**Hand-over after the customer visit: indoor delivery robot**

A hotel group wants a robot that takes orders from reception to the room door and rides the lifts alone. It will own the fleet and pay for every repair. We would build 1,000 a year.

**What it carries.** Two separately locked compartments, 10 kg each, which guests open with a code. One takes a box 230 wide, 250 deep and 260 mm high, the other a box 230 x 250 x 140 mm. A 0.75 litre bottle that empties in a compartment must stay there while the robot stands level. A drink spilt on the top must not reach the electronics.

**Where it drives.** Carpet and polished stone, ramps of 1 in 12, sills of 12 mm and lift-door gaps of 35 mm, at up to 1 m/s on the level. It works 9 hours at three deliveries an hour. The lifts are small: it must turn on the spot inside a 520 mm circle and stand no higher than 1,200 mm. Empty mass is at most 60 kg, because two people lift it into a van.

**People.** It must notice feet and stair edges. A closing door may press a hand with 50 N at most, and opens within 3 s. A locked door withstands a 150 N push, and the controls on top a 300 N palm. If power fails at full speed, it stops within 0.6 m on the level. Staff must still be able to push a dead one out of a lift.

**Charging.** It docks by itself. The hotel's docks have two sprung bars, 92 and 114 mm above the floor, which give 29.2 V.

**Repairs.** The hotel's own technician changes the battery or a drive wheel on site, with hand tools, in 30 minutes.

**Cost.** Aim for 2,800 euros to build, with tooling spread over three years.

## Design

## What the lift and the ramp ask

All sizes are in mm. Only a round body turns on the spot without sweeping its corners, so the skin is a 450 cylinder with both drive wheels on its centre line. The bumper reaches furthest, 234 from the axis, so the robot sweeps a 468 circle.

I take the ramp as 5 degrees and the laden mass as 70 kg. Climbing takes 70 x 9.81 x sin 5 = 60 N, and rolling resistance at 2.5% adds 17 N. On wheels of 101.5 radius that is 77 x 0.1015 / 2 = 3.9 N m each. Accelerating at 0.5 m/s2 adds 35 N and makes it 5.7 N m. A bought 8 inch hub servo gives 7 N m rated and needs no gearbox.

An average of 60 W for 9 h is 540 Wh. A 25.6 V, 25 Ah pack holds 640 Wh.

## Main choices

| Question | Chosen | Alternative, and why it loses |
|---|---|---|
| Compartments | Two tiers | Side by side, each is about 145 wide; the box needs 230 |
| Wheels on a sill | Rockers | Rigid: with the front castors on a 12 sill, the drive wheels hang 12 x 148 / 287 = 6 above the floor |
| Tyre load | Rockers | Springs set for the empty robot give about 243 N on both tyres together; the ramp then needs 77 / 243 = 0.32 of friction, too much for polished stone |
| Doors | Split leaves on crank and link | Leaves hinged at the jambs stand out 160; these stand about 50 outside the skin when open |
| Frame | Flat plates, posts and one extrusion | A cast or moulded frame needs large tools, which the cost aim cannot bear at 1,000 a year |

## Six wheels that stay down

Each rocker turns on a 12 pin, 55 behind the drive axle. It carries the drive wheel in front and a castor behind, whose contact lies 93 from the pivot. The tyre therefore takes 93 / 148 = 63% of the pivot's load, whatever the payload.

About 62% of the 613 N body rests on the pivots (an estimate from the centre of gravity). With 74 N of hubs, the tyres bear 613 x 0.62 x 0.63 + 74 = 313 N, and the ramp needs 0.25 of friction.

The swing of 5.5 degrees down and 9 up lets a wheel sink 10 or rise 15 against the castors. Rubber buffers end it. The tyre's middle lies 56 outboard of the rocker, so the (313 - 74) / 2 = 120 N that its axle passes on twists it with 6.7 N m. The two bushes, 12 apart, take 560 N each from that, and the worse one 95 N of the body as well: 655 / (12 x 10) = 5.5 MPa on average, which is light for filled nylon.

A 63 castor drops 31.5 - sqrt(31.5² - 17.5²) = 5.3 into a 35 gap; a 50 one would drop 7.1.

## Doors that yield to a hand

A 65 crank and 165 links carry each leaf out and then sideways, leaving 270 clear. The crank turns 107 degrees at 48 degrees a second: 2.2 s. The foam seal needs about 0.3 N m (an estimate) of the motor's 1 N m.

A worm gear cannot be driven backwards, so a tolerance ring between motor and crank slips at 1.5 N m. That gives about 31 N at the closing edge (an estimate). It costs far less than a torque-controlled drive.

A spring-locked bolt stands beside the crank's arm, 46 along it from the axis. A 150 N push puts about 160 N on it (an estimate), and it holds 500 N. The motors lie under the base deck and in the head, so the compartments stay free and no cable crosses a door joint.

## Pieces and how they are made

| Pieces | Material | Process and what it asks |
|---|---|---|
| Chassis, castor deck (8 thick), hatch (5) | S235 steel | Laser, tap, powder; the weight sits low |
| Three decks, 4 thick | 5052 aluminium | Laser, drill, tap |
| Uprights | 6063 aluminium | Sawn extrusion with a screw port |
| Rockers, pivot blocks, posts | 6061 aluminium | Cut from plate or bar, then milled, drilled or tapped |
| Shells, skirts, leaves, liners, trays, fascias, rear strip, door rail, lidar tunnel | ABS, 2 to 3 | Injection moulding; drafted lugs and ribs |
| Head cover; light ring | PC-ABS; PC | Injection moulding |
| Crank shafts; arms and links | S235; S355 steel | Turned; laser cut |
| Axle caps | S235 steel | Sawn, drilled, zinc plated |
| Clutch hubs, link posts, deck pins | 303 stainless | Turned |
| Brackets, battery bridge, screen stand | Galvanised steel, 2 | Laser, bend |
| Button panel | DC01 steel, 2 | Laser, bend, powder |
| Trims; name plate | ABS; PET | Cut, rolled warm |
| Gaskets, battery pads | Foam | Die cut |
| Charging contacts; their block | Brass; acetal | Sawn, drilled; contacts nickel plated |
| Boards | FR4 | Etched, assembled |

A leaf turned over fits the other side, so four leaves need two moulds. The light ring's halves are one piece used twice, and four fascias need two moulds.

Hub servos, castors, battery, wheel driver, computer, screen, sensors, door motors and locks are bought.

## Seeing, stopping and being pushed

The lidar looks through a gap between the front skirt and the light ring. Two depth cameras look 15 degrees down, the lower one for stair edges. Four sonars watch the front and one the rear, and a switching bumper 34 to 64 above the floor meets a toe.

When the motor supply collapses, relays short the hub motors' phases, which brakes them; only holding the robot on a ramp takes a mechanical brake. A button opens that short while there is power. A hand switch behind a plug in the skirt does so without.

## Cables

The harness climbs behind the compartments through a 40 hole in each deck. Each wheel's 7 mm cable leaves the hollow axle and arches into a 100 wide window in the battery bridge, with slack for the rocker's swing.

## Assembly and repair

The rockers go onto the chassis first, then the castor deck, battery bridge and base deck, and the two tiers with their doors. Liners and battery slide in from behind, and the skin comes last.

For the battery, the technician stands the robot on blocks, pulls the skirt's plug, takes four screws from under the rear skirt and four from the hatch, unplugs the leads and pulls the pack out. For a wheel, both skirts come off. He frees its cable from the driver and its clip and removes a two-screw cap; the wheel drops out downward. A jack that grips the chassis must take the place of the blocks: one person can't lift 50 kg safely, and the robot tips easily.

## Check against the brief

| Target | Verdict |
|---|---|
| 10 kg in each compartment | To be tested |
| Boxes | Met: tray floor 256 wide, 298 deep at its sides; 293 and 163 high at the lowest place |
| 0.75 l spill, level | Met, beside a box of full size too: the tray's floor then leaves 84,000 - 230 x 250 = 26,500 mm², which needs a rim of 750,000 / 26,500 = 28.3; it is 29, where one of 12.5 would hold 0.33 l. Its walls lean out by only 7 degrees, so the tray, 268 wide, lifts out through the doors' 270. The upper box, 140 high, passes over the rim, tilted along the roof: at the mouth that is 175 above the tray, and 175 - 29 = 146. Nose down on a ramp, some runs out beside the box |
| Drink on top | To be tested; gaskets and membranes fitted |
| 520 circle, 1,200 high | Met: 468 and 1,050; the wider stance may bring the 468 up to 520, no further |
| 60 kg empty | Met by estimate as modelled, 50 kg; wider base plates, ballast, hub brakes and rear bumper may add 10 together, to be weighed |
| 1 m/s, 1 in 12 | 5.7 of 7 N m, but 5.7 x 80 / 70 = 6.5 with those 10 kg more: torque and grip to be tested |
| 12 sill, 35 gap | Travel suffices; climbing to be tested; a start from rest with the front castors in the gap needs 0.5 of friction and may fail on polished stone until they are larger or bear less |
| 9 h | 540 of 640 Wh with a new pack, which leaves (640 - 540) / 9 = 11 W to hold the hub brakes off and move the added mass: to be worked out; once it has aged below 84% of its capacity, or sooner with the brakes, it falls short and must be replaced |
| Feet, stair edges | To be tested in front; feet behind are missed until the rear bumper is fitted |
| Door 50 N, 3 s | 31 N estimated, to be tested; 2.2 s met |
| 150 N on a door | Bolt met by estimate; leaf to be tested |
| 300 N palm | To be tested |
| Power failure, 0.6 m | About 0.4 m estimated, to be tested; so is whether the hub brakes, closing at full speed, pitch it over |
| Pushing a dead robot | The hand switch frees the wheels as modelled; the hub brakes, once added, need their hand release as well; the push over the lift's gap is to be tested |
| Dock | Contacts met, at 92 and 114; docking by itself to be tested |
| Lifts, codes | To be tested; radio and touch screen fitted |
| 30 minute repairs | Missed for one person until there is a jack: where it grips the chassis, and how it keeps the robot from tipping, has to be worked out; then to be tested |
| 2,800 euros | Not costed: pieces, assembly and the tooling's share over 3,000 robots are still to be added up; a frame without large tools, shared moulds and simple door motors serve it |

Weak spots, with estimated figures:

- Heavily loaded tyres on a short base cost stability. About 30 N backward on the head lifts the front castors. The body leans 5.5 degrees onto its buffers, and 50 to 60 N tips it over. The castors must stand further out, for which the circle leaves (520 - 468) / 2 = 26, with ballast low down; whether that bears people who lean on it has to be worked out and tested.
- The robot takes a sill at 0.3 m/s at most: its map must mark each one, and the controller slow it there; neither is made yet. At 1 m/s, as on a sill that the map lacks, it pitches onto its front skids. This stays open: the low camera must find such sills in time, and whether the skids catch the laden body has to be calculated, then tried.
- If it stops with its front castors in a 35 gap, it may have to back out and take a run. Starting from rest there takes about 613 x 0.38 x 17.5 / 26.2 = 156 N, so the tyres need 156 / 313 = 0.5 of friction, which polished stone may not give. Larger front castors, or less load on them, must be worked out before release.
- Without power it creeps at about 0.15 m/s on a 5 degree ramp. The hubs need a spring-applied brake that holds it there, with a hand release for pushing.
- Nothing watches the floor behind, so it reverses only over floor that it has already seen. Feet may have come there since, so the rear skirt needs a switching bumper too, clear of the dock, and the robot must reverse slowly enough to stop within its squeeze. One like the front bumper would stand 234 - 227 = 7 further out than the contacts, so the hotel has to say how its docks are shaped below their bars.

Open points:

- Not yet in the model that follows: wider stance and ballast, larger or less loaded front castors, hub brake, rear bumper and the reversing speed that it allows, jack.
- Not yet made: the map's marks for sills, the controller's slowing there, and the low camera's finding of sills that the map lacks.
- All of them hold up its release.

design.py (build123d, millimetres) builds the pieces and their assembly, and ends with product, the parts list, where each made piece names the folder of its shop programs. Its other words: bodies: what moves as one, the first standing still; joins: how the copies of a body hold; joints: a tree, each at 0 in the pose drawn; stops: copies that meet at the end of a range; loops: pins that close a linkage; rolls: how it runs on the floor; cables: drawn only; order: each copy with the way it comes from, and how far; show: about six seconds of the product at work; along: threaded on before the wire is fixed; carries: the load of its use; yearly: how many are made in a year; spec: the ratings, loads, sizes and flows of such a product; drives: what moves each axis; tools: tool points with their payload. Part 1 of 5:

FILE: design.py
"""Indoor delivery robot: a round differential-drive base, two locked cargo bays and a head with a touch screen.

The robot drives toward +y; its rear, with the charging contacts, faces -y. Angles in plan count from +x.
"""
import math
from functools import cache

from build123d import *


# ---- Skin
BODY_R = 225
WALL = 3  # all large mouldings
INNER_R = BODY_R - WALL
HEIGHT = 1050
SEAM = 0.8  # gap between two covers
DRAFT = 0.012  # slope of moulded lugs, ribs and shelves
SKIRT_Z = (31, 275)
RING_Z, RING_R = (272, 298), 228
BAND_MID, BAND_H, REAR_BAND_H, TRIM_T = 690, 26, 32, 1
STRIP_W, STRIP_TOP = 70, 896
EDGE_Z, EDGE_FALL, EDGE_CORNER = 968, 9, 20  # white edge: height at the side, fall toward the front, corner at the tongue
BROW_Z, CROWN_R, CROWN_EDGE = 1010, 213, 5  # the black rim leans in above the brow
HEAD_DRAFT = 0.01  # below the brow the head widens toward its rim
PLATE_W, PLATE_H, PLATE_MID, PLATE_T, PLATE_CORNER = 172, 60, 241, 0.5, 10
REAR_SONAR_Z = 187
CONTACT_ZS, CONTACT_WINDOW = (114, 92), (28, 12)
JAMB = 47  # angle of the door opening's edge
DOOR_TOP = 952
CREASE_Y, TOP_SLOPE = 15, 12  # the top falls forward to carry the screen
SCAN_Z, SCAN_HALF = 232, 77  # floor of the lidar's gap and its half angle about the front
SONAR_D, SONAR_Z, SONAR_ANGLES = 16, 160, (70, 40, 110, 140)  # front sonars
CAMERA_WINDOW, LOW_WINDOW_Z, HIGH_WINDOW_Z = (94, 32), 107, 977
BUMPER_Z, BUMPER_T, BUMPER_HALF, BUMPER_LEAD = (34, 64), 9, 60, (60, 56)  # at the height of a shoe's toe
INLET_ANGLE, INLET_Z, INLET_HOLE = -25, 240, 16.2  # GX16 socket for the hand charger
BRAKE_ANGLE, BRAKE_Z, BRAKE_HOLE = -11, 242, 50  # behind a plug, the switch that frees the wheels without power
LUG_W, LUG_SLOT = 20, 4.5
SHELL_LUGS = [(108, -180), (173, -115), (207, -5)]  # screws in the top deck
JAMB_LUG, ACCESS_D = (187, 94), 10  # screw in the mid deck; holes that let a screw and its driver pass
SHELL_RIB_YS = (-140, -40, 80)
NOSE_LUG, TAIL_LUG, FLANK_LUG = (0, 205), (26, -205), (172, 118)  # the skirt's screws under the chassis and the castor deck
SKIRT_RIB_XS = (-145, -100, 100, 145)
STRIP_LUG, STRIP_LIP = (17, -209), (2.5, 8)  # screws in the mid deck; root and reach of its lips
RING_TAB_R, RING_TAB_ANGLES, RING_FLANGE_R = 207, (6, 68, 112, 174), 214.5
RING_FLOOR, SHELL_FOOT, RING_LEAD_IN, RING_BOSS_D = 289, 291.5, 0.8, 9  # the shells hang free in the ring's groove
FLANGE_T = 2  # of the light ring and the door rail
RAIL_SCREW_R, RAIL_SCREW_ANGLES = 208, (60, 90, 120)

# ---- Base
# The body stands on the two front castors and on two rockers. Each rocker carries a drive wheel and a rear castor and shares its load
# between them by its levers, so all six wheels stay down on a sill or a ramp, and the tyres bear nearly half of whatever the robot weighs.
PLATE_R = 218.5  # chassis, mid and top decks
CHASSIS_Z, CHASSIS_T, CHASSIS_WAIST, CHASSIS_NOSE_INSET = 36, 8, (264, 216), 22
FLOOR = CHASSIS_Z + CHASSIS_T
WHEEL_D, WHEEL_W, TRACK = 203, 50, 320
AXLE_Z = WHEEL_D / 2
AXLE_D, AXLE_FLATS, AXLE_END, AXLE_SHOULDER = 16, 14, -66, -46  # ends measured from the tyre's middle; it ends flush with its carrier
WHEEL_SLOT, SLOT_CORNER, AXLE_NOTCH = (56, 220), 16, (86, 60)  # with its cap off, a wheel drops out through both plates
CARRIER_X, PIVOT_Y, PIVOT_Z, SWING = 104, -55, 63, (-5.5, 9)  # degrees, nose down and up: a wheel sinks 10 into a dip and rises 15 onto a sill
CARRIER_W, CARRIER_Z, CARRIER_TOP, CARRIER_ENDS, CARRIER_BOSS, CARRIER_TIP = 20, 95, 126, (-146, 62), 27, 16
CARRIER_LOBE_R, CARRIER_ROOT, CARRIER_CORNER, SEAT_CUT, SEAT_ENDS = 12, 10, 3, 1, (-112, -30)  # the seats of the castor and the axle are milled
PIVOT_D, PIVOT_PLAY, BUSH_SEAT = 12, 0.06, 14
PIVOT_SIZE, PIVOT_GAP, PIVOT_WEB, PIVOT_SCREW, PIVOT_DOWEL = (55, 44, 40), 23, 5, (20, 15), (-6, 16)  # the gap takes both flanges and the thickest rolled plate
DOWEL_D, DOWEL_L, DOWEL_HOLE = 4, 12, 4.1  # two dowels set a wheel straight
GROOVE_W, GROOVE_DEEP = AXLE_D + 0.1, AXLE_Z + AXLE_FLATS / 2 - CARRIER_Z
CAP_SIZE, CAP_SCREW_Y, CAP_THREAD = (20, 54, 12), 17, 18
BUMP_D, BUMP_L, BUMP_STUD, BUMP_GAP, DROOP_Y = 25, 40, 10, 11, 49  # rubber buffers over the axle and under the nose end a rocker's swing
FRONT_CASTOR, REAR_CASTOR, CASTOR_BAY_R = (70, 154), (CARRIER_X, -133), 52.5  # they swivel 5 clear of the skirt
CASTOR_DECK_Z, CASTOR_DECK_R, CASTOR_DECK_T, POST_EAR, LEAD_NOTCH = FLOOR + PIVOT_SIZE[2], 220, 8, (116, 61), (8, 203)
TAIL_SLOT, TAIL_WINDOW_R = CARRIER_W + 4, 24  # a rocker's tail and its castor's head rise through the castor deck
SKID_AT, SKID_Z = (25, 204), 17  # two skids pass over a 15 sill, and catch a body that trips before it reaches its balance point
POST_AT, TAIL_POST_AT, POST_D, NOSE_AT, END_THREAD = (CARRIER_X + PIVOT_SCREW[0], PIVOT_SCREW[1] - PIVOT_Y), (140, -140), 14, (0, 165), 16
BATTERY_SIZE, BATTERY_PLAY, PAD_SIZE, PAD_X, PAD_T, PAD_SQUEEZE = (124, 156, 195), 2, (40, 110), 37, 6, 1.5
BATTERY_ROOM = (BATTERY_SIZE[0] + 2 * BATTERY_PLAY, BATTERY_SIZE[1] + 2 * BATTERY_PLAY)
HATCH_SIZE, HATCH_CORNER, HATCH_T, HATCH_SCREWS = (160, 115), 6, 5, [(72, -90), (72, -187)]
BRIDGE_T, BRIDGE_HALF, BRIDGE_FOOT, BRIDGE_SCREW, BRIDGE_INNER = 2, 75, (86, 28), (77, 17), 12
BRIDGE_WINDOW, BRIDGE_RELIEF = (100, 120), 8
BRIDGE_TOP = FLOOR + BATTERY_SIZE[2] + PAD_T - PAD_SQUEEZE + BRIDGE_T
CLIP_AT = (84, 98)  # holds a wheel's cable
SLACK_R, SLACK_RISE, SLACK_AT, SLACK_WAY = 27, 55, (78, 56, 124), (0.4, 1, -1.5)  # its loop: the first bend's radius and slope, and a place and direction on the way down
DRIVER_SIZE, DRIVER_SCREW, DRIVER_FLANGE = (97, 126, 31), (38, 69), 3
BOARD_SIZE, BOARD_T, BOARD_SCREW, BOARD_LIFT, BOARD_Y = (150, 80), 1.6, (70, 35), 8, 140
BLOCK_SIZE, BLOCK_FRONT, BLOCK_SCREW = (25, 39, 12), -220, (7, -187.5)
CONTACT_SIZE, CONTACT_FRONT, TERMINAL_Y, TERMINAL_THREAD = (25, 30, 10), -227, -209, 7
CONTACT_SCREWS = [(7, -215), (-7, -203)]  # the lower contact is the upper one turned over, so their screws pass each other
LIDAR_Y, LIDAR_W, LIDAR_SCREW = 178, 56, 22
TUNNEL_BACK, TUNNEL_APEX, TUNNEL_SWEEP, TUNNEL_H = 143, 172, 30, 32  # its wall lies behind the 240 degree fan
TUNNEL_TABS = [(70, 113), (148, 66)]
CAMERA_SIZE, CAMERA_TILT, CAMERA_PITCH, CAMERA_UP = (90, 25, 25), 15, 45, 23
BRACKET_W, BRACKET_FOOT, BRACKET_LEG, BRACKET_SCREW = 62, 24, 33, (20, 16)
LOW_BRACKET_Y, HIGH_BRACKET_Y = 183, 181  # both cameras look down; the low one sees a stair's edge from 115 ahead of it on
BRAKE_R, BRAKE_BRACKET, BRAKE_FOOT_SCREW = 197, (50, 26, 77), (16, 18)  # radius of the switch's panel; its width, foot and leg
SHEET_T = 2  # brackets and stands, bent at an inside radius of one thickness

# ---- Frame and bays
DECK_T = 4
BASE_DECK_Z, MID_DECK_Z, TOP_DECK_Z = RING_Z[1] - DECK_T, BAND_MID - DECK_T / 2, DOOR_TOP  # undersides
BASE_DECK_R = 221  # the shells stand between its rim and the light ring
HEAD_FLOOR = TOP_DECK_Z + DECK_T
UPRIGHT_W, UPRIGHT_WALL, UPRIGHT_CORE, UPRIGHT_PORT = 20, 1.6, 10, 5
LOWER_UPRIGHTS, UPPER_UPRIGHTS = [(190, 55), (166, -112)], [(196, 28), (180, -88)]
RISER_AT, RISER_HOLE = (0, -176), 40
RISER_CABLES = {"trunk": (5, -7, 8), "can": (-7, -8, 4), "switch": (-12, 1, 3.5), "lidar": (-5, 10, 5), "camera": (5, 10, 4.5)}  # place and diameter
LEAD_AT, LEAD_HOLE, LEAD_BORE = (90, -45), 16, 10
LINER_HALF, LINER_BACK, LINER_FRONT_R, LINER_CORNER, LINER_DRAFT = 149.5, -150, 212, 16, 1
LOWER_LINER_LIFT, UPPER_LINER_LIFT, LINER_SHORT = 30, 40, 62  # above its deck; lower than the doors' opening
LINER_FEET, LINER_BUFFER_D = [(80, -105), (-80, -105), (30, 110), (-30, 110)], 15  # a rubber buffer bears the middle of the floor
LINER_PROPS, PROP_STUD = [(128, 48), (-128, 48)], 3.5  # they bear the floor's sides, and a fascia bears its lip
FASCIA_R, FASCIA_WING, FASCIA_HALF, FASCIA_T, FASCIA_RIB = 196, 153, 159, 2, 5  # an arc behind the leaves' ears, with flat wings to the jambs
FASCIA_SLOT, FASCIA_SLOT_ENDS = 9, (5, 153)  # the arms and links pass, a finger doesn't
FASCIA_LUG_XS, FASCIA_LUG_W, FASCIA_SCREW_BACK = (146, 48, -66, -124), 12, 13  # unlike on the two sides, so that two share the mid deck
TRAY_HALF, TRAY_BACK, TRAY_FRONT_R, TRAY_CORNER, TRAY_H, TRAY_FLARE, TRAY_T = 130, -141, 206, 16, 31.5, 7, 2.5  # its rim, 29 high inside, holds 0.75 l beside a full-size box; it lifts out between the doors
TRAY_RIB, TRAY_RIB_PITCH, TRAY_RIBS = (1.2, 270, 2.5), 36, 7  # they lift it over the liner's screw heads

# ---- Doors, given for the right leaf
CRANK_AT, CRANK_PIN = (159, 111), (125, 166)
LINK_AT, LINK_PIN = (88, 57), (19, 207)
DOOR_SWING = 107
SPOKE, LINK_HEADING, MOTOR_HEADING = 218, 126, 285  # directions with the door shut
ARM_W, ARM_T, ARM_HUB_R, ARM_EYE_R, ARM_DEPTH = 14, 5, 12, 8, 8  # depth: from the opening's edge
ARM_KNEES, ARM_BEND = [(66, 0), (72, -36), (70, -72)], 14  # goose neck round the jamb: radius and angle from the spoke
LINK_KNEE, LINK_BEND, LINK_TAIL = 135, 30, 40  # in front of the fascia, the link stays 19 from the arm
SHAFT_D, SHAFT_SEAT, SHAFT_FLAT, SHAFT_PAST, SET_SCREW_DEPTH = 16, 14, 6.2, 9, 4.25
HUB_D, HUB_FIT, HUB_COLLAR_D, HUB_RING_D, HUB_STEPS = 10, 9.94, 16, 8.5, (-2.5, 1, 7.5, 14, 24)  # ends of its foot, collar, pilot and ring seat
HUB_BORE_DEEP, DECK_BUSH_SEAT, CRANK_FLOAT = 18, 12, 0.5  # a lower crank stands on its hub's collar, an upper one on the deck pin
MOTOR_BORE, MOTOR_BORE_DEEP, BUSH_BORE_DEEP, REAM_SHORT = 6.03, 13.5, 12, 1
LOCK_SIZE, LOCK_SCREW, LOCK_ALONG, LOCK_PLAY = (17, 28, 27), 10.5, 46, 1.5  # its bolt rises through the deck beside the shut crank's spoke; the parts scatter by 1
BOLT_D, BOLT_HOLE, BOLT_ENDS, BOLT_BEVEL, BOLT_THROW = 8, 8.5, (-12, 17.5), (7, 6.5), 7
PIN_D, PIN_SEAT, PIN_COLLAR_D, PIN_JOURNAL = 6, 8, 12, 11
LEAF_ANGLES, LEAF_GAP = (47.7, 89.5), 2.5
SEAL_T = 1.95  # 3 mm foam on each meeting edge, drawn as the shut doors squeeze it
SHELF_T, SHELF_R, EAR_R, LEAF_RIB_X = 4, 213, 9, 45
SHELF_DEPTH, SHELF_TAPER, LEAF_PLAY = ARM_DEPTH + ARM_T + 1.6, 0.3, 0.9  # a leaf may be longer or shorter by twice this play
LEAF_SHOULDER, FOOT_SHOULDER, LEAF_BUSH_L = 8, 5, 4  # the two lower pins hold the leaf and its link within 0.6; at the upper two it floats
THRUST_WASHER = (12, 6.4, 1.6)  # the upper link lies on it
LINK_POST_H, LINK_JOURNAL, LINK_POST_BORE = ARM_DEPTH - 1, ARM_T + 1.5, 4.2
LINK_LIFT = round((BAND_H - DECK_T) / 2)  # standoffs on the mid deck
STOP_D, STOP_H, STOP_ALONG = 10, 14, 25
SWITCH_SIZE, SWITCH_ALONG, SWITCH_SCREW = (27.8, 12, 7.1), 32, 22
SWITCH_LEAD = 0.5  # the tail's edge passes a switch's middle so far before the crank meets its stop; set by swinging the switch
LOWER_OPENING = BAND_MID - BAND_H / 2 - RING_Z[1]
UPPER_OPENING = DOOR_TOP - BAND_MID - BAND_H / 2
TIERS = [(RING_Z[1], 1, LOWER_OPENING), (DOOR_TOP, -1, UPPER_OPENING)]  # face of the motor's deck, way into the tier, height

# ---- Head
SCREEN_SIZE, SCREEN_DOWN, SCREEN_WINDOW, VESA = (235, 150, 12), 92, (219, 135), 75  # VESA 75, M4
GASKET_T, GASKET_GAP, GASKET_W = 2, 1.4, 6
STAND_HALF, STAND_LEG_X, STAND_YS, STAND_FOOT, STAND_SCREW_OUT = 88, 59, (45, 152), 36, 28
STAND_SCREWS = [(65, STAND_YS[0] - STAND_SCREW_OUT), (80, STAND_YS[1] + STAND_SCREW_OUT + 3)]  # their tips pass the limit switches and the fascia
WELL_Y, WELL_SIZE, WELL_OPENING, WELL_SCREW, PANEL_Z = -128, (166, 70), (126, 48), (72, 18), 1020
PANEL_HALF, PANEL_W, PANEL_FOOT, PANEL_SCREW, BUTTON_X, BUTTON_HOLE = 86, 68, 108, (99, 22), 42, 16.2
PANEL_FLANGE, PANEL_TOP, WELL_GASKET, WELL_PIP_D = 11, PANEL_Z - GASKET_GAP, (135, 62), 8  # four pips set the gasket's squeeze
STOP_AT, STOP_FLOOR, STOP_POCKET_D, STOP_LABEL = (148, 113), 1018, 43, (40, 0.5)  # the mushroom stands 16 proud of the slope, beside the screen
HEAD_POST_AT, HEAD_POST_H, HEAD_POCKET_D = (135, 148), 50, 10  # hold the front of the cover down on the screen's gasket
SPEAKER_AT, SPEAKER_BOSS_H, GRILLE_SLOT, GRILLE_PITCH, MEMBRANE = (148, -62), 7, 2.4, 6, (52, 0.2)
HEAD_RIB_ANGLES = (12, 62, 118, 168, 205, 255, 285, 335)
COMPUTER_SIZE, COMPUTER_Y, COMPUTER_SCREW = (100, 84, 38), -42, (56, 32)
RADIO_SIZE, RADIO_AT, RADIO_SCREW = (44, 60, 18), (-150, -2), 35
HEAD_BOARD_Y, CASE_FLANGE, GLASS_T = 98, 2, 2

# ---- Sockets of the boards: place from the board's middle
POWER_SOCKETS = {
    "battery": (-50, 14), "motors": (50, 14), "charge": (-22, -30), "trunk": (42, -31), "base": (-48, -31),
    "left phases": (-56, 31), "right phases": (56, 31), "inlet": (0, 31), "control": (69, -14),
}
DOOR_SOCKETS = {
    "supply": (0, -31), "can in": (27, -33), "can out": (-27, -33), "right shut": (42, -33), "right open": (56, -33),
    "left shut": (-42, -33), "left open": (-56, -33), "right motor": (68, 0), "left motor": (-68, 0), "stop": (68, 19),
    "rear sonar": (-68, 19), "lamp": (-68, -19), "release": (36, 33), "right sonar": (54, 33),
    "left sonar": (-54, 33), "computer": (-30, 31), "control": (68, -19), "right lock": (59, -20.5), "left lock": (-59, -20.5),
}

# ---- Screws: head diameter, head height and key of ISO 7380; coarse pitches and clearance holes
BUTTON_HEADS = {3: (5.7, 1.65, 2), 4: (7.6, 2.2, 2.5), 5: (9.5, 2.75, 3), 6: (10.5, 3.3, 4)}
PITCH = {3: 0.5, 4: 0.7, 5: 0.8, 6: 1, 10: 1.5}
CLEAR = {3: 3.4, 4: 4.5, 5: 5.5, 6: 6.6}
TAPPING_PILOT, CLINCH_HOLE, WASHER_T = 2.3, 5.4, 0.8
NUTS = {6: (10, 5.2), 10: (16, 5)}  # across flats and height: ISO 4032 M6, ISO 4035 M10

# ---- Bought: swivel castor 63 with a threaded stem
CASTOR_D = 63  # wheel diameter
CASTOR_W = 22  # tread width
CASTOR_H = 79  # height from the floor to the head's top
CASTOR_OFF = 15  # axle's distance from the swivel axis
CASTOR_HEAD = 36  # swivel head diameter
CASTOR_CUP = 4  # height of the head's fixed cup
CASTOR_T = 2  # sheet thickness of the fork
CASTOR_KING = 12  # diameter of the king pin
CASTOR_STEM = 10  # stem diameter
CASTOR_STEML = 15  # stem length above the head
CASTOR_HUB = 26  # room between the fork's legs
CASTOR_AXLE = 6  # axle diameter

# ---- Bought: levelling foot M6 x 20, used as a skid
SKID_M = 6  # thread diameter
SKID_STUD = 20  # length of thread above the base
SKID_D = 20  # base diameter
SKID_H = 11  # height of the base
SKID_RIM = 4  # height of the base's rim
SKID_AF = 12  # hexagon on the base, across flats
SKID_HEX = 5  # height of that hexagon

# ---- Bought: rotary cam switch 16 A
CAM_A = 48  # front plate, square
CAM_PLATE = 5  # front plate thickness
CAM_E = 36  # fixing holes apart, both ways
CAM_SCREW = 4  # fixing screw
CAM_SUNK = 2.5  # depth of the seats of the screws' heads
CAM_THREAD = 12  # depth of the fixing threads
CAM_CENTRE = 10  # panel hole for the shaft
CAM_PANEL = 2  # panel thickness that it is drawn for
CAM_B = 43  # switch body, square
CAM_BASE = 18  # depth of the indexing part behind the panel
CAM_STAGE = 9.6  # depth of one contact stage
CAM_STAGES = 4  # stages, two contacts each
CAM_GRIP = 34  # knob's grip length
CAM_KNOB_D = 29  # knob's disc
CAM_KNOB_H = 20  # knob height above the plate
CAM_ANGLES = [0, 60]  # knob angles of the positions, clockwise from the top

# ---- Bought: worm gear motor 46 x 32
WORM_BOX_L = 46  # gearbox length
WORM_BOX_W = 32  # gearbox width
WORM_BOX_H = 25  # gearbox height
WORM_END = 14.5  # from the shaft to the gearbox's far end
WORM_MOTOR = 24.4  # motor diameter
WORM_MOTOR_L = 31  # motor length
WORM_SHAFT = 6  # output shaft's diameter
WORM_OUT = 14  # shaft beyond the mounting face
WORM_FLAT = 5.5  # shaft across its flat
WORM_FLAT_L = 11  # length of the flat
WORM_BACK = 0  # shaft beyond the other side (0 = one shaft end)
WORM_BOSS = 10  # diameter of the bush round the shaft
WORM_BOSS_H = 0.8  # height of that bush
WORM_HX = 33  # fixing holes, along the gearbox
WORM_HY = 18  # fixing holes, across
WORM_SCREW = 3  # fixing thread, metric coarse
WORM_DEEP = 5  # depth of the thread

# ---- Bought: stop button 16 mm
ESTOP_D = 16  # threaded body in the hole
ESTOP_COLLAR = 20  # collar diameter
ESTOP_COLLAR_H = 5  # collar height
ESTOP_HEAD = 30  # mushroom head diameter
ESTOP_HEAD_H = 14  # head height
ESTOP_RISE = 27  # head's top above the panel, without a key
ESTOP_TRAVEL = 4  # travel to the latch
ESTOP_KEY_D = 0  # lock barrel in the head, 0 for twist release
ESTOP_PANEL = 2  # panel thickness that it is drawn for
ESTOP_MAX_PANEL = 3.5  # thickest panel
ESTOP_NUT = 20  # fixing ring diameter
ESTOP_NUT_H = 4  # fixing ring height
ESTOP_DEEP = 28  # depth behind the panel's front, without solder tabs
ESTOP_BLOCK_W = 8.8  # width of one contact block
ESTOP_BLOCK_L = 17.8  # length of the contact blocks
ESTOP_BLOCKS = 2  # contact blocks side by side
ESTOP_SCREW = 0  # head of a terminal screw, turned from behind (0: solder tabs)
ESTOP_TERM_W = 2.8  # solder tab's width (0: screw terminals)
ESTOP_TERM_T = 0.5  # solder tab's thickness
ESTOP_TERM_L = 6  # solder tab's length

# ---- Bought: push button 16 mm
BUTTON_BARREL = 16  # barrel thread, major diameter
BUTTON_HEAD = 18  # head diameter
BUTTON_HEAD_H = 2  # head height
BUTTON_BUTTON = 12  # button diameter
BUTTON_RAISE = 0.3  # how far the button stands above the head
BUTTON_TRAVEL = 2.5  # button travel
BUTTON_THREAD_L = 15  # threaded length behind the panel's front
BUTTON_DEPTH = 26  # depth behind the panel's front, without the tabs
BUTTON_TABS = [[-4.0, 0], [0, 0], [4.0, 0]]  # tabs' places, x and y
BUTTON_TAB_L = 7  # tab length
BUTTON_NUT = 18  # nut across flats
BUTTON_PANEL = 2  # panel thickness for which the nut is drawn
BUTTON_RING = []  # diameter of the light ring, on lit sizes

# ---- Bought: loudspeaker 52
SPEAKER_W = 52  # frame's width, both ways
SPEAKER_DEEP = 32  # depth behind the flange
SPEAKER_CUT = 48  # cut-out
SPEAKER_PITCH = 42  # between the screw holes, both ways
SPEAKER_HOLE = 3.4  # screw hole
SPEAKER_TRAY = 18  # basket depth
SPEAKER_MAG = 40  # magnet diameter
SPEAKER_MAG_T = 8  # magnet thickness
SPEAKER_MAG_ID = 20  # magnet's hole
SPEAKER_PLATE = 3  # thickness of each steel plate at the magnet

# ---- Bought: ring terminal M3
EYE_HOLE = 3.2  # hole in the ring
EYE_B = 6.6  # ring's outer diameter
EYE_T = 0.8  # ring thickness
EYE_F = 5.5  # from the stud's axis to the sleeve
EYE_H = 10.5  # sleeve length
EYE_BARREL = 4.0  # barrel's outer diameter; its bore is BARREL - 2 T
EYE_BARRELL = 4.8  # barrel length
EYE_SLEEVE = 4.9  # sleeve diameter before crimping

# ---- Bought: charging socket GX16
GX_RING = 2  # pins on the circle
GX_MID = 0  # pins in the middle, 0 or 1
GX_PC = 7.6  # pins' circle
GX_PIND = 2  # pin diameter
GX_THREAD = 16  # thread, pitch 1 mm
GX_FRONT = 11.5  # from the panel's back to the front end
GX_FLANGE = 19  # flange diameter
GX_FT = 2.5  # flange thickness
GX_REAR = 16  # diameter behind the flange
GX_BACK = 7.5  # from the panel's back to the insert's end
GX_CUP = 4.5  # length of the solder cups
GX_L = 23.5  # length overall
GX_INSIDE = 13.2  # bore for the plug
GX_NUT = 18  # nut across flats
GX_NUTT = 2  # nut thickness
GX_PANEL = 2  # panel thickness for which the nut is drawn

# ---- Bought: P-clip 7 mm
CLIP_D = 7  # diameter of the cable, pipe or hose that it holds
CLIP_W = 12  # width of the steel band
CLIP_T = 0.8  # thickness of the band
CLIP_LINER = 1.5  # thickness of the rubber under the band
CLIP_BEND = 1.5  # inner radius of the upper leg's bend
CLIP_HOLE = 5.3  # screw hole
CLIP_HX = 12.0  # from the bundle's axis to the screw
CLIP_END = 18.0  # from the bundle's axis to the legs' end
CLIP_RUN = 4.36  # straight rubber on the lower leg
CLIP_ARC = 278  # how far the rubber goes round the loop
CLIP_WIDE = 14.4  # width over the rubber

UP = (Align.CENTER, Align.CENTER, Align.MIN)
DOWN = (Align.CENTER, Align.CENTER, Align.MAX)
FROM_CORNER = (Align.MIN, Align.MIN)
CASTOR_DECK_TOP = CASTOR_DECK_Z + CASTOR_DECK_T
HATCH_TOP = CASTOR_DECK_TOP + HATCH_T
POST_L, BUFFER_POST_L = BASE_DECK_Z - CASTOR_DECK_TOP, BASE_DECK_Z - CARRIER_TOP - BUMP_GAP - BUMP_L
LOWER_UPRIGHT_L, UPPER_UPRIGHT_L = MID_DECK_Z - BASE_DECK_Z - DECK_T, TOP_DECK_Z - MID_DECK_Z - DECK_T
LOWER_LINER_Z, UPPER_LINER_Z = BASE_DECK_Z + DECK_T + LOWER_LINER_LIFT, MID_DECK_Z + DECK_T + UPPER_LINER_LIFT
LEAF_MIDDLE = sum(LEAF_ANGLES) / 2


# ---------------------------------------------------------------- Layout
def polar(r, angle, about=(0, 0)):
    return about[0] + r * math.cos(math.radians(angle)), about[1] + r * math.sin(math.radians(angle))


def heading(a, b):
    return math.degrees(math.atan2(b[1] - a[1], b[0] - a[0]))


def local(point, origin, angle):
    """A plan point as seen from a piece that lies at origin, turned by angle."""
    return polar(math.dist(point, origin), heading(origin, point) - angle)


def pairs(*points):
    """Each point on the right and on the left."""
    return [(side * x, y) for x, y in points for side in (1, -1)]


def fours(point, about=(0, 0)):
    return [(about[0] + sx * point[0], about[1] + sy * point[1]) for sy in (1, -1) for sx in (1, -1)]


def link_swing():
    """How far the guide link turns while the crank opens the door."""
    pin = polar(math.dist(CRANK_AT, CRANK_PIN), heading(CRANK_AT, CRANK_PIN) - DOOR_SWING, CRANK_AT)
    span, link, leaf = math.dist(LINK_AT, pin), math.dist(LINK_AT, LINK_PIN), math.dist(CRANK_PIN, LINK_PIN)
    return heading(LINK_AT, LINK_PIN) - heading(LINK_AT, pin) - math.degrees(math.acos((span**2 + link**2 - leaf**2) / (2 * span * link)))


TAIL_HEADINGS = (LINK_HEADING + 180, LINK_HEADING + 180 - link_swing())  # shut, open
DOOR_STOPS = [polar((ARM_W + STOP_D) / 2, a + turn, polar(STOP_ALONG, a, CRANK_AT)) for a, turn in ((SPOKE, 90), (SPOKE - DOOR_SWING, -90))]
SWITCH_NOSES = [polar(ARM_W / 2 - SWITCH_LEAD, a + turn, polar(SWITCH_ALONG, a, LINK_AT)) for a, turn in zip(TAIL_HEADINGS, (90, -90))]
SWITCH_SCREWS = [polar(SWITCH_SCREW, a, nose) for a, nose in zip(TAIL_HEADINGS, SWITCH_NOSES)]
WORM_HOLES = fours((WORM_HX / 2, WORM_HY / 2), (WORM_END - WORM_BOX_L / 2, 0))
MOTOR_SCREWS = [polar(math.hypot(*hole), MOTOR_HEADING - 180 + heading((0, 0), hole), CRANK_AT) for hole in WORM_HOLES]
LOCK_AT = polar((ARM_W + BOLT_D) / 2 + LOCK_PLAY, SPOKE - 90, polar(LOCK_ALONG, SPOKE, CRANK_AT))
LOCK_SCREWS = [polar(way * LOCK_SCREW, SPOKE, LOCK_AT) for way in (1, -1)]
CASTOR_AXES = pairs(FRONT_CASTOR, REAR_CASTOR)
CARRIERS, DROOP_BUFFERS, POSTS = pairs((CARRIER_X, 0)), pairs((CARRIER_X, DROOP_Y)), fours(POST_AT) + pairs(TAIL_POST_AT)
PIVOT_SCREWS = pairs(*fours(PIVOT_SCREW, (CARRIER_X, PIVOT_Y))[:2], (CARRIER_X - PIVOT_SCREW[0], PIVOT_Y - PIVOT_SCREW[1]))  # a block's fourth screw is its post's
PIVOT_DOWELS = pairs(*[(CARRIER_X + PIVOT_DOWEL[0], PIVOT_Y + way * PIVOT_DOWEL[1]) for way in (1, -1)])
CLIP_SCREWS = pairs((CLIP_AT[0] + CLIP_HX, CLIP_AT[1]))
RING_SCREWS = [polar(RING_TAB_R, a + half) for half in (0, 180) for a in RING_TAB_ANGLES]
RAIL_SCREWS = [polar(RAIL_SCREW_R, a) for a in RAIL_SCREW_ANGLES]
FASCIA_SCREWS = [(x, max(math.sqrt(FASCIA_R**2 - x**2), FASCIA_WING) - FASCIA_SCREW_BACK) for x in FASCIA_LUG_XS]
HUNG_FASCIA_SCREWS = [(-x, y) for x, y in FASCIA_SCREWS]
BRAKE_FOOT_SCREWS = [polar(way * BRAKE_FOOT_SCREW[0], BRAKE_ANGLE + 90, polar(BRAKE_R - BRAKE_FOOT_SCREW[1], BRAKE_ANGLE)) for way in (1, -1)]
RADIO_SCREWS = [(RADIO_AT[0], RADIO_AT[1] + way * RADIO_SCREW) for way in (1, -1)]
LOW_BRACKET_SCREWS = pairs((BRACKET_SCREW[0], LOW_BRACKET_Y - BRACKET_SCREW[1]))
HIGH_BRACKET_SCREWS = pairs((BRACKET_SCREW[0], HIGH_BRACKET_Y - BRACKET_SCREW[1]))
SLOPE = Plane((0, CREASE_Y, HEIGHT)).rotated((-TOP_SLOPE, 0, 0))  # the top's sloping face
SCREEN_BACK = Plane(SLOPE.from_local_coords((0, SCREEN_DOWN, -WALL - GASKET_GAP - SCREEN_SIZE[2])), SLOPE.x_dir, SLOPE.z_dir)

# Holes of the plates: "cut" and "ream" by diameter, "tap" by thread
CHASSIS_HOLES = {
    "cut": [(CLEAR[6], fours(POST_AT) + [NOSE_AT])],
    "tap": [(4, [NOSE_LUG] + pairs(TAIL_LUG)), (5, fours(BRIDGE_SCREW)), (6, PIVOT_SCREWS + DROOP_BUFFERS + pairs(SKID_AT))],
    "ream": [(DOWEL_D, PIVOT_DOWELS)],
}
CASTOR_DECK_HOLES = {
    "cut": [(CLEAR[6], POSTS), (CLEAR[4], LOW_BRACKET_SCREWS)],
    "tap": [(3, fours(BOARD_SCREW, (0, BOARD_Y))), (4, fours(FLANK_LUG)), (5, CLIP_SCREWS + pairs(*HATCH_SCREWS)), (6, [NOSE_AT]), (CASTOR_STEM, pairs(FRONT_CASTOR))],
}
HATCH_HOLES = {"cut": [(CLEAR[5], pairs(*HATCH_SCREWS))], "tap": [(3, fours(BOARD_SCREW, (0, -BOARD_Y))), (4, pairs(BLOCK_SCREW))]}
DOOR_CUTS = [(BOLT_HOLE, pairs(LOCK_AT)), (CLEAR[3], pairs(*MOTOR_SCREWS, *LOCK_SCREWS)), (LEAD_HOLE, pairs(LEAD_AT)), (RISER_HOLE, [RISER_AT])]
DOOR_TAPS = [(3, pairs(*SWITCH_SCREWS)), (4, pairs(*DOOR_STOPS, LINK_AT))]
BASE_DECK_HOLES = {
    "cut": DOOR_CUTS + [(CLEAR[6], POSTS + CARRIERS + pairs(*LOWER_UPRIGHTS)), (CLEAR[3], fours((LIDAR_SCREW, LIDAR_SCREW), (0, LIDAR_Y))), (CLEAR[4], LINER_FEET + BRAKE_FOOT_SCREWS)],
    "tap": DOOR_TAPS + [(4, RING_SCREWS + FASCIA_SCREWS + pairs(*TUNNEL_TABS) + LINER_PROPS + [(0, 0)])],
    "ream": [(DECK_BUSH_SEAT, pairs(CRANK_AT))],
}
MID_DECK_HOLES = {
    "cut": [(CLEAR[6], pairs(*LOWER_UPRIGHTS, *UPPER_UPRIGHTS)), (CLEAR[4], LINER_FEET), (RISER_HOLE, [RISER_AT])],
    "tap": [(4, RAIL_SCREWS + FASCIA_SCREWS + HUNG_FASCIA_SCREWS + pairs(STRIP_LUG, JAMB_LUG, LINK_AT) + LINER_PROPS + [(0, 0)])],
    "ream": [(PIN_D, pairs(CRANK_AT))],
}
TOP_DECK_HOLES = {
    "cut": DOOR_CUTS + [(CLEAR[6], pairs(*UPPER_UPRIGHTS)), (CLEAR[4], HIGH_BRACKET_SCREWS), (ACCESS_D, pairs(JAMB_LUG, STRIP_LUG))],
    "tap": DOOR_TAPS + [
        (3, fours(BOARD_SCREW, (0, HEAD_BOARD_Y)) + RADIO_SCREWS),
        (4, HUNG_FASCIA_SCREWS + pairs(*SHELL_LUGS, *STAND_SCREWS, HEAD_POST_AT) + fours(PANEL_SCREW, (0, WELL_Y)) + fours(COMPUTER_SCREW, (0, COMPUTER_Y))),
    ],
    "ream": [(DECK_BUSH_SEAT, pairs(CRANK_AT))],
}
ARM_HOLES = {"tap": [(5, [local(CRANK_PIN, CRANK_AT, SPOKE)])]}
LINK_HOLES = {"ream": [(PIN_SEAT, [(0, 0)])], "tap": [(5, [local(LINK_PIN, LINK_AT, LINK_HEADING)])]}
LEAF_PINS = [local(pin, (0, 0), LEAF_MIDDLE - 90) for pin in (CRANK_PIN, LINK_PIN)]


# ---------------------------------------------------------------- Shared features
def plate(outline, holes, thickness):
    """A flat piece on z = 0 with its table of holes."""
    with BuildPart() as part:
        with BuildSketch():
            add(outline)
            for d, places in [row for kind in ("cut", "tap", "ream") for row in holes.get(kind, [])]:
                with Locations(*places):
                    Circle(d / 2, mode=Mode.SUBTRACT)
        extrude(amount=thickness)
    return part.part


def arc_wall(radii, heights, angles):
    """A piece of tube about z."""
    with BuildPart() as wall:
        with BuildSketch(Plane.XZ.rotated((0, 0, angles[0]))):
            with Locations((radii[0], heights[0])):
                Rectangle(radii[1] - radii[0], heights[1] - heights[0], align=FROM_CORNER)
        revolve(axis=Axis.Z, revolution_arc=angles[1] - angles[0])
    return wall.part


def turned(*profile, axis=Axis.Z):
    """A round solid from its half section."""
    with BuildPart() as part:
        with BuildSketch(Plane.XZ):
            with BuildLine():
                Polyline(*profile, close=True)
            make_face()
        revolve(axis=axis)
    return part.part


def folded(thickness, *points):
    """Section of a bent strip from the corners of its middle line."""
    with BuildSketch() as section:
        with BuildLine():
            FilletPolyline(*points, radius=1.5 * thickness)
        trace(line_width=thickness)
    return section.sketch


def tapped_hole(d, deep):
    """A blind thread down from z = 0, with its tap drill going four pitches further."""
    core, end = (d - PITCH[d]) / 2, deep + 4 * PITCH[d]
    return turned((0, 0), (d / 2, 0), (d / 2, -deep), (core, -deep), (core, -end), (0, -end - 0.6 * core))


def reamed_hole(d, deep):
    """A blind seat down from z = 0, with its pilot drill going a little further."""
    core, end = round(d - 0.2, 1) / 2, deep + REAM_SHORT
    return turned((0, 0), (d / 2, 0), (d / 2, -deep), (core, -deep), (core, -end), (0, -end - 0.6 * core))


def lug(screw, z, pull, seat=0):
    """A drafted lug from a cover's wall in to a screw, with an open slot. pull is the way the cover leaves its core;
    z is the underside, and seat says which face lies on the plate (0 the lower, 1 the upper)."""
    along, across = local(screw, (0, 0), pull)
    tip, rim = along - 7, math.sqrt(PLATE_R**2 - max(abs(across) - LUG_W / 2, 0) ** 2)
    low, high = (rim, along) if seat == 0 else (along, rim)
    side = Plane((0, 0, z), polar(1, pull), polar(1, pull - 90))
    with BuildPart() as part:
        with BuildSketch(side):
            Polygon(*[(x, (low - x) * DRAFT) for x in (tip, BODY_R)], *[(x, WALL - (high - x) * DRAFT) for x in (BODY_R, tip)], align=None)
        extrude(amount=BODY_R, both=True)
        with BuildSketch(Plane((0, 0, z), polar(1, pull), (0, 0, 1))):
            with Locations((tip, across)):
                Trapezoid(LUG_W + 4, BODY_R - tip, 88, rotation=90, align=(Align.CENTER, Align.MAX))
                SlotOverall(2 * (along - tip) + LUG_SLOT, LUG_SLOT, mode=Mode.SUBTRACT)
        extrude(amount=2 * WALL, both=True, mode=Mode.INTERSECT)
        Cylinder(INNER_R + 1, 2 * HEIGHT, mode=Mode.INTERSECT)
    return part.part


def upright_rib(across, pull, heights, radius):
    """A thin upright rib on a cover's wall that reaches in to a radius, drafted along the pull."""
    tip = math.sqrt(radius**2 - across**2)
    with BuildPart() as rib:
        with BuildSketch(Plane((0, 0, heights[0]), polar(1, pull), (0, 0, 1))):
            with Locations((tip, across)):
                Trapezoid(2.4, 24, 89, rotation=90, align=(Align.CENTER, Align.MAX))
        extrude(amount=heights[1] - heights[0])
        Cylinder(INNER_R + 1, 2 * HEIGHT, mode=Mode.INTERSECT)
    return rib.part


def front_window(z):
    """The opening for a depth camera, drafted toward +y."""
    with BuildPart() as window:
        with BuildSketch(Plane((0, 210, z), (1, 0, 0), (0, 1, 0))):
            RectangleRounded(*CAMERA_WINDOW, 8)
        extrude(amount=70, taper=-1)
    return window.part


# ---------------------------------------------------------------- Skin
@cache
def shell_room(gap):
    """What the right shell may fill: all under the falling white edge and beside the rear strip."""
    fall = math.radians(EDGE_FALL)
    with BuildPart() as room:
        with BuildSketch(Plane((0, 0, EDGE_Z + gap), (1, 0, 0), (0, math.cos(fall), -math.sin(fall)))):
            with Locations((STRIP_W / 2 + SEAM - gap, 0)):
                RectangleRounded(400, 850, EDGE_CORNER + gap, align=FROM_CORNER)
        extrude(amount=450, both=True)
        with Locations((200, 200, DOOR_TOP + gap)):
            Box(250, 400, 700, align=DOWN)
    return room.part


@cache
def make_right_shell():
    with BuildPart() as shell:
        add(arc_wall((INNER_R, BODY_R), (SHELL_FOOT, HEIGHT), (-90, JAMB)))
        add(shell_room(0), mode=Mode.INTERSECT)
        for screw in SHELL_LUGS:
            add(lug(screw, HEAD_FLOOR, 0))
        add(lug(JAMB_LUG, MID_DECK_Z + DECK_T, 0))
        for y in SHELL_RIB_YS:  # they bear on the rims of the decks
            add(upright_rib(y, 0, (RING_Z[1] + 8, HEAD_FLOOR - 1), PLATE_R + 0.9))
    return shell.part


@cache
def make_left_shell():
    with BuildPart() as shell:
        add(make_right_shell())
        mirror(about=Plane.YZ, mode=Mode.REPLACE)
    return shell.part


@cache
def make_rear_strip():
    with BuildPart() as strip:
        add(arc_wall((INNER_R, BODY_R), (SHELL_FOOT, STRIP_TOP), (-110, -70)))
        Box(STRIP_W, 4 * BODY_R, 2 * HEIGHT, mode=Mode.INTERSECT)
        for outside, wide in ((INNER_R + 1, STRIP_LIP[0]), (INNER_R - 0.3, sum(STRIP_LIP))):  # lips that the side shells lie over
            with BuildSketch(Plane.XY.offset(RING_Z[1] + 8)):
                Circle(outside)
                Circle(PLATE_R + 1, mode=Mode.SUBTRACT)
                with Locations((0, -INNER_R)):
                    Rectangle(STRIP_W + 2 * (wide - STRIP_LIP[0]), 40, mode=Mode.INTERSECT)
                    Rectangle(STRIP_W - 2 * STRIP_LIP[0], 40, mode=Mode.SUBTRACT)
            extrude(amount=STRIP_TOP - RING_Z[1] - 14)
        for screw in pairs(STRIP_LUG):
            add(lug(screw, MID_DECK_Z + DECK_T, -90))
    return strip.part


SIDE_TRIM_ARC = JAMB + 90 - math.degrees(math.asin((STRIP_W / 2 + SEAM) / BODY_R))
REAR_TRIM_ARC = 2 * math.degrees(math.asin(STRIP_W / 2 / BODY_R))
SKIRT_GAP = math.degrees(SEAM / 2 / BODY_R)
RAIL_HALF, RAIL_INNER_R = BAND_H / 2 - 0.3, RAIL_SCREW_R - 7
NAME_PLATE_ARC = math.degrees(PLATE_W / BODY_R)


@cache
def make_side_trim():
    return arc_wall((BODY_R, BODY_R + TRIM_T), (-BAND_H / 2, BAND_H / 2), (0, SIDE_TRIM_ARC))


@cache
def make_rear_trim():
    return arc_wall((BODY_R, BODY_R + TRIM_T), (-REAR_BAND_H / 2, REAR_BAND_H / 2), (0, REAR_TRIM_ARC))


@cache
def make_name_plate():
    with BuildPart() as label:
        add(arc_wall((BODY_R, BODY_R + PLATE_T), (-PLATE_H / 2, PLATE_H / 2), (0, NAME_PLATE_ARC)))
        fillet(label.edges().filter_by(GeomType.LINE).filter_by(lambda e: e.length < 2 * PLATE_T), PLATE_CORNER)
    return label.part


def skirt_half(pull, chassis_screws):
    """Half the skirt, with lugs under both steel plates and upright ribs."""
    with BuildPart() as half:
        add(arc_wall((INNER_R, BODY_R), SKIRT_Z, (pull - 90 + SKIRT_GAP, pull + 90 - SKIRT_GAP)))
        for screws, under in ((chassis_screws, CHASSIS_Z), (pairs(FLANK_LUG), CASTOR_DECK_Z)):
            for x, y in screws:
                add(lug((x, math.copysign(y, pull)), under - WALL, pull, seat=1))
        for x in SKIRT_RIB_XS:
            add(upright_rib(x, pull, (CASTOR_DECK_TOP + 10, SCAN_Z - 10), 215))
    return half.part


@cache
def rear_skirt_moulding():
    with BuildPart() as skirt:
        add(skirt_half(-90, pairs(TAIL_LUG)))
        with BuildSketch(Plane.XZ.offset(INNER_R - 4)):
            with Locations(*[(0, z) for z in CONTACT_ZS]):
                RectangleRounded(*CONTACT_WINDOW, 1.5)
            with Locations((0, REAR_SONAR_Z)):
                Circle(SONAR_D / 2)
        extrude(amount=10, mode=Mode.SUBTRACT)
    return skirt.part


@cache
def make_rear_skirt():
    with BuildPart() as skirt:
        add(rear_skirt_moulding())
        for angle, z, d in ((INLET_ANGLE, INLET_Z, INLET_HOLE), (BRAKE_ANGLE, BRAKE_Z, BRAKE_HOLE)):
            with BuildSketch(Plane((*polar(INNER_R - 2, angle), z), z_dir=(*polar(1, angle), 0))):
                Circle(d / 2)
            extrude(amount=10, mode=Mode.SUBTRACT)
    return skirt.part


@cache
def front_skirt_moulding():
    with BuildPart() as skirt:
        add(skirt_half(90, [NOSE_LUG]))
        add(arc_wall((INNER_R - 5, BODY_R + 5), (SCAN_Z, RING_Z[1]), (90 - SCAN_HALF, 90 + SCAN_HALF)), mode=Mode.SUBTRACT)
        add(front_window(LOW_WINDOW_Z), mode=Mode.SUBTRACT)
        with Locations(Location((BUMPER_LEAD[0], INNER_R - 10, BUMPER_LEAD[1]), (90, 0, 0))):
            Cylinder(2.5, 20, mode=Mode.SUBTRACT)
    return skirt.part


@cache
def make_front_skirt():
    with BuildPart() as skirt:
        add(front_skirt_moulding())
        for angle in SONAR_ANGLES:
            with BuildSketch(Plane((*polar(INNER_R - 2, angle), SONAR_Z), z_dir=(*polar(1, angle), 0))):
                Circle(SONAR_D / 2)
            extrude(amount=10, mode=Mode.SUBTRACT)
    return skirt.part


@cache
def make_light_ring():
    """Half the diffuser. Its flange hangs under the base deck on four bosses, and is the floor of the shells' groove."""
    inside, under = BODY_R + 0.25, RING_FLOOR - FLANGE_T
    with BuildPart() as ring:
        with BuildSketch(Plane.XZ.rotated((0, 0, 0.05))):
            with BuildLine():
                Polyline((RING_FLANGE_R, under), (inside, under), (inside + 0.25, RING_Z[0]), (RING_R, RING_Z[0]), (RING_R + 0.3, RING_Z[1]),
                         (inside + RING_LEAD_IN, RING_Z[1]), (inside + 0.15, RING_Z[1] - 2 * RING_LEAD_IN), (inside, RING_FLOOR), (RING_FLANGE_R, RING_FLOOR), close=True)
            make_face()
        revolve(axis=Axis.Z, revolution_arc=179.9)
        with BuildSketch(Plane.XY.offset(under)):
            for angle in RING_TAB_ANGLES:
                with Locations(Location(polar(RING_TAB_R + 4, angle), angle)):
                    SlotCenterToCenter(8, 13)
        extrude(amount=FLANGE_T)
        with Locations(*[(x, y, RING_FLOOR) for x, y in RING_SCREWS[:len(RING_TAB_ANGLES)]]):
            Cone(RING_BOSS_D / 2, RING_BOSS_D / 2 - 0.2, BASE_DECK_Z - RING_FLOOR, align=UP)
            Hole(CLEAR[4] / 2)
    return ring.part

@cache
def head_form(wall=0):
    """The head's closed outer body, or the room inside it."""
    lean = (BODY_R - CROWN_R) / (HEIGHT - BROW_Z)
    low = STRIP_TOP - 6 - wall
    with BuildPart() as form:
        with BuildSketch(Plane.XZ.rotated((0, 0, 90))) as half:
            Polygon((0, low), (BODY_R - wall + (BROW_Z - low) * HEAD_DRAFT, low), (BODY_R - wall, BROW_Z), (CROWN_R - wall - 10 * lean, HEIGHT + 10), (0, HEIGHT + 10), align=None)
            fillet(half.vertices().filter_by(lambda v: abs(v.Y - BROW_Z) < 0.1), 25 - wall)
        revolve(axis=Axis.Z)
        with BuildSketch(Plane.YZ) as side:
            crease = CREASE_Y - wall * math.tan(math.radians(TOP_SLOPE / 2))
            Polygon((-300, 0), (300, 0), (300, HEIGHT - wall - (300 - crease) * math.tan(math.radians(TOP_SLOPE))), (crease, HEIGHT - wall), (-300, HEIGHT - wall), align=None)
            fillet(side.vertices().filter_by(lambda v: abs(v.X - crease) < 0.1), 120 - wall)
        extrude(amount=300, both=True, mode=Mode.INTERSECT)
        tops = form.faces().filter_by(lambda f: f.normal_at().Z > 0.9)
        fillet([e for e in tops.edges() if e.geom_type != GeomType.LINE], CROWN_EDGE - wall)
    return form.part


def head_well(wall=0):
    """The pocket that sinks the power and release buttons below the top; with wall, its outside."""
    with BuildPart() as well:
        with BuildSketch(Plane((0, WELL_Y, PANEL_Z + WALL - wall))):
            RectangleRounded(WELL_SIZE[0] + 2 * wall, WELL_SIZE[1] + 2 * wall, 12 + wall)
        extrude(amount=HEIGHT - PANEL_Z + (-1.5 if wall else 5), taper=-4)
    return well.part


def head_pockets(wall=0):
    """The pockets that sink the two front screws and seat the stop button level; with wall, their outside."""
    with BuildPart() as pockets:
        with Locations(*[(x, y, HEAD_FLOOR + HEAD_POST_H + WALL - wall) for x, y in pairs(HEAD_POST_AT)]):
            Cone(HEAD_POCKET_D / 2 + 0.8 * wall, HEAD_POCKET_D / 2 + 0.8 * wall + 1, 30, align=UP)
        with Locations((*STOP_AT, STOP_FLOOR - wall)):
            Cone(STOP_POCKET_D / 2 + 0.8 * wall, STOP_POCKET_D / 2 + 0.8 * wall + 1.5, 30, align=UP)
        if wall:
            add(head_form(WALL / 4), mode=Mode.INTERSECT)
    return pockets.part


@cache
def below_head():
    """All that lies under the head's rim: the shells, the doors and the rear strip."""
    with BuildPart() as below:
        add(shell_room(SEAM))
        mirror(about=Plane.YZ)
        with Locations((0, 200, DOOR_TOP + SEAM)):
            Box(400, 400, 700, align=DOWN)
        with Locations((0, 0, STRIP_TOP + SEAM)):
            Box(600, 600, 600, align=DOWN)
    return below.part


def head_rib(angle):
    """A fin that stands on the top deck and centres the shells' top edges."""
    with BuildPart() as rib:
        with BuildSketch(Plane((0, 0, HEAD_FLOOR), polar(1, angle), (0, 0, 1))):
            with Locations((INNER_R - 6.3, 0)):
                Rectangle(10, 1.2)
        extrude(amount=HEIGHT - HEAD_FLOOR, taper=-0.55)
        with BuildSketch(Plane((0, 0, EDGE_Z + 5 - polar(INNER_R, angle)[1] * math.tan(math.radians(EDGE_FALL)) + 12 * (polar(1, angle)[1] > 0.5)), polar(1, angle), (0, 0, 1))):
            with Locations((INNER_R, 0)):
                Rectangle(4, 1.2)
        extrude(amount=HEIGHT - HEAD_FLOOR, taper=-0.55)
        add(head_form(WALL / 2), mode=Mode.INTERSECT)
    return rib.part


@cache
def make_head_cover():
    screen = SLOPE.from_local_coords((0, SCREEN_DOWN, 0))
    bosses = [boss for at in pairs(SPEAKER_AT) for boss in fours((SPEAKER_PITCH / 2, SPEAKER_PITCH / 2), at)]
    with BuildPart() as head:
        add(head_form())
        add(head_form(WALL), mode=Mode.SUBTRACT)
        add(below_head(), mode=Mode.SUBTRACT)
        for hollow in (head_well, head_pockets):
            add(hollow(WALL))
            add(hollow(), mode=Mode.SUBTRACT)
        with Locations(*[(x, y, HEAD_FLOOR + HEAD_POST_H) for x, y in pairs(HEAD_POST_AT)]):
            Cylinder(CLEAR[4] / 2, WALL, align=UP, mode=Mode.SUBTRACT)
        with Locations((*STOP_AT, STOP_FLOOR)):
            Cylinder(BUTTON_HOLE / 2, WALL, align=DOWN, mode=Mode.SUBTRACT)
        for angle in HEAD_RIB_ANGLES:
            add(head_rib(angle))
        with BuildSketch(Plane.XY.offset(PANEL_Z)):
            with Locations((0, WELL_Y)):
                RectangleRounded(*WELL_OPENING, 10)
        extrude(amount=WALL, mode=Mode.SUBTRACT)
        with Locations(*[(x, y, PANEL_TOP) for x, y in fours(WELL_SCREW, (0, WELL_Y))]):
            Cone(WELL_PIP_D / 2 - 0.1, WELL_PIP_D / 2, GASKET_GAP, align=UP)
            Cylinder(CLEAR[4] / 2, GASKET_GAP + WALL, align=UP, mode=Mode.SUBTRACT)
        with BuildSketch(Plane((0, screen.Y, screen.Z - 25))):
            RectangleRounded(*SCREEN_WINDOW, 5)
        extrude(amount=45, taper=0.7, mode=Mode.SUBTRACT)
        add(front_window(HIGH_WINDOW_Z), mode=Mode.SUBTRACT)
        with Locations(*[(*boss, HEIGHT - WALL - SPEAKER_BOSS_H) for boss in bosses]):
            Cone(2.9, 3.1, SPEAKER_BOSS_H + 1, align=UP)
            Cone(TAPPING_PILOT / 2 + 0.04, TAPPING_PILOT / 2 - 0.04, SPEAKER_BOSS_H + 0.5, align=UP, mode=Mode.SUBTRACT)
        with BuildSketch(Plane.XY.offset(HEIGHT)):  # grilles
            for x, y in pairs(SPEAKER_AT):
                for row in range(-3, 4):
                    with Locations((x, y + row * GRILLE_PITCH)):
                        SlotOverall(2 * math.sqrt(22**2 - (row * GRILLE_PITCH) ** 2), GRILLE_SLOT)
        extrude(amount=-WALL, mode=Mode.SUBTRACT)
    return head.part


@cache
def make_door_rail():
    """The band between the two tiers of doors; its flange lies on the mid deck."""
    flange, half = MID_DECK_Z + DECK_T - BAND_MID, RAIL_HALF
    outer, inner = BODY_R + TRIM_T, BODY_R + TRIM_T - WALL
    with BuildPart() as rail:
        with BuildSketch(Plane.XZ.rotated((0, 0, JAMB + 0.2))):
            with BuildLine():
                Polyline((RAIL_INNER_R, flange), (inner, flange), (inner + 0.25, -half), (outer - 0.3, -half), (outer, half), (inner + 0.15, half),
                         (inner, flange + FLANGE_T), (RAIL_INNER_R, flange + FLANGE_T), close=True)
            make_face()
        revolve(axis=Axis.Z, revolution_arc=179.6 - 2 * JAMB)
        split(bisect_by=Plane.XZ.offset(-FASCIA_WING - 1), keep=Keep.BOTTOM)  # the flange's ends stop short of the fascia
        with Locations(*RAIL_SCREWS):
            Hole(CLEAR[4] / 2)
    return rail.part


@cache
def tunnel_step(down=0):
    """Floor, leaning back wall and top of the lidar's tunnel as one step; down gives the step under its wall."""
    sweep = math.radians(TUNNEL_SWEEP)
    with BuildPart() as step:
        for z, back in ((SCAN_Z - down, down), (SCAN_Z + TUNNEL_H - down, down + 1.2)):
            apex, middle = TUNNEL_APEX - back / math.cos(sweep), TUNNEL_BACK - back
            knee, end = (apex - middle) / math.tan(sweep), apex - 280 * math.tan(sweep)
            with BuildSketch(Plane.XY.offset(z)):
                Polygon((-280, -20), (280, -20), (280, end), (knee, middle), (-knee, middle), (-280, end), align=None)
        loft(ruled=True)
        with Locations((0, 130, SCAN_Z - down)):
            Box(560, 300, 50, align=DOWN)
    return step.part


@cache
def make_lidar_tunnel():
    sweep, back = math.radians(TUNNEL_SWEEP), WALL + 1.6
    apex, middle = TUNNEL_APEX - back / math.cos(sweep), TUNNEL_BACK - back
    knee, end = (apex - middle) / math.tan(sweep), apex - 250 * math.tan(sweep)
    with BuildPart() as tunnel:
        add(tunnel_step())
        add(tunnel_step(WALL), mode=Mode.SUBTRACT)
        with BuildSketch(Plane.XY.offset(SCAN_Z - 10)):
            Polygon((250, end), (250, 250), (-250, 250), (-250, end), (-knee, middle), (knee, middle), align=None)
            for x, y in pairs(*TUNNEL_TABS):
                toward = 90 - math.copysign(TUNNEL_SWEEP, x)
                with Locations(Location(polar(10, toward, (x, y)), toward)):
                    SlotCenterToCenter(20, 16)
            with Locations(*pairs(*TUNNEL_TABS)):
                Circle(CLEAR[4] / 2, mode=Mode.SUBTRACT)
        extrude(amount=TUNNEL_H + 20, mode=Mode.INTERSECT)
        with Locations((0, 0, SCAN_Z - WALL - 1)):
            Cone(INNER_R - 0.3, INNER_R - 0.8, TUNNEL_H + 10, align=UP, mode=Mode.INTERSECT)
    return tunnel.part


# ---------------------------------------------------------------- Base
@cache
def make_chassis_plate():
    """A cross between the wheels and the castors. The battery stands in its middle and slides out over its tail."""
    with BuildSketch() as outline:
        Rectangle(*CHASSIS_WAIST)
        for x, y in (FRONT_CASTOR, REAR_CASTOR):
            with Locations((0, y)):
                Rectangle(2 * (x - CHASSIS_NOSE_INSET), BODY_R)
        Circle(PLATE_R, mode=Mode.INTERSECT)
        with Locations(*CASTOR_AXES):
            Circle(CASTOR_BAY_R, mode=Mode.SUBTRACT)
        with Locations(*pairs((AXLE_NOTCH[0] + WHEEL_W, 0))):
            Rectangle(2 * WHEEL_W, AXLE_NOTCH[1], mode=Mode.SUBTRACT)
        fillet(outline.vertices(), 4)
    return plate(outline.sketch, CHASSIS_HOLES, CHASSIS_T)
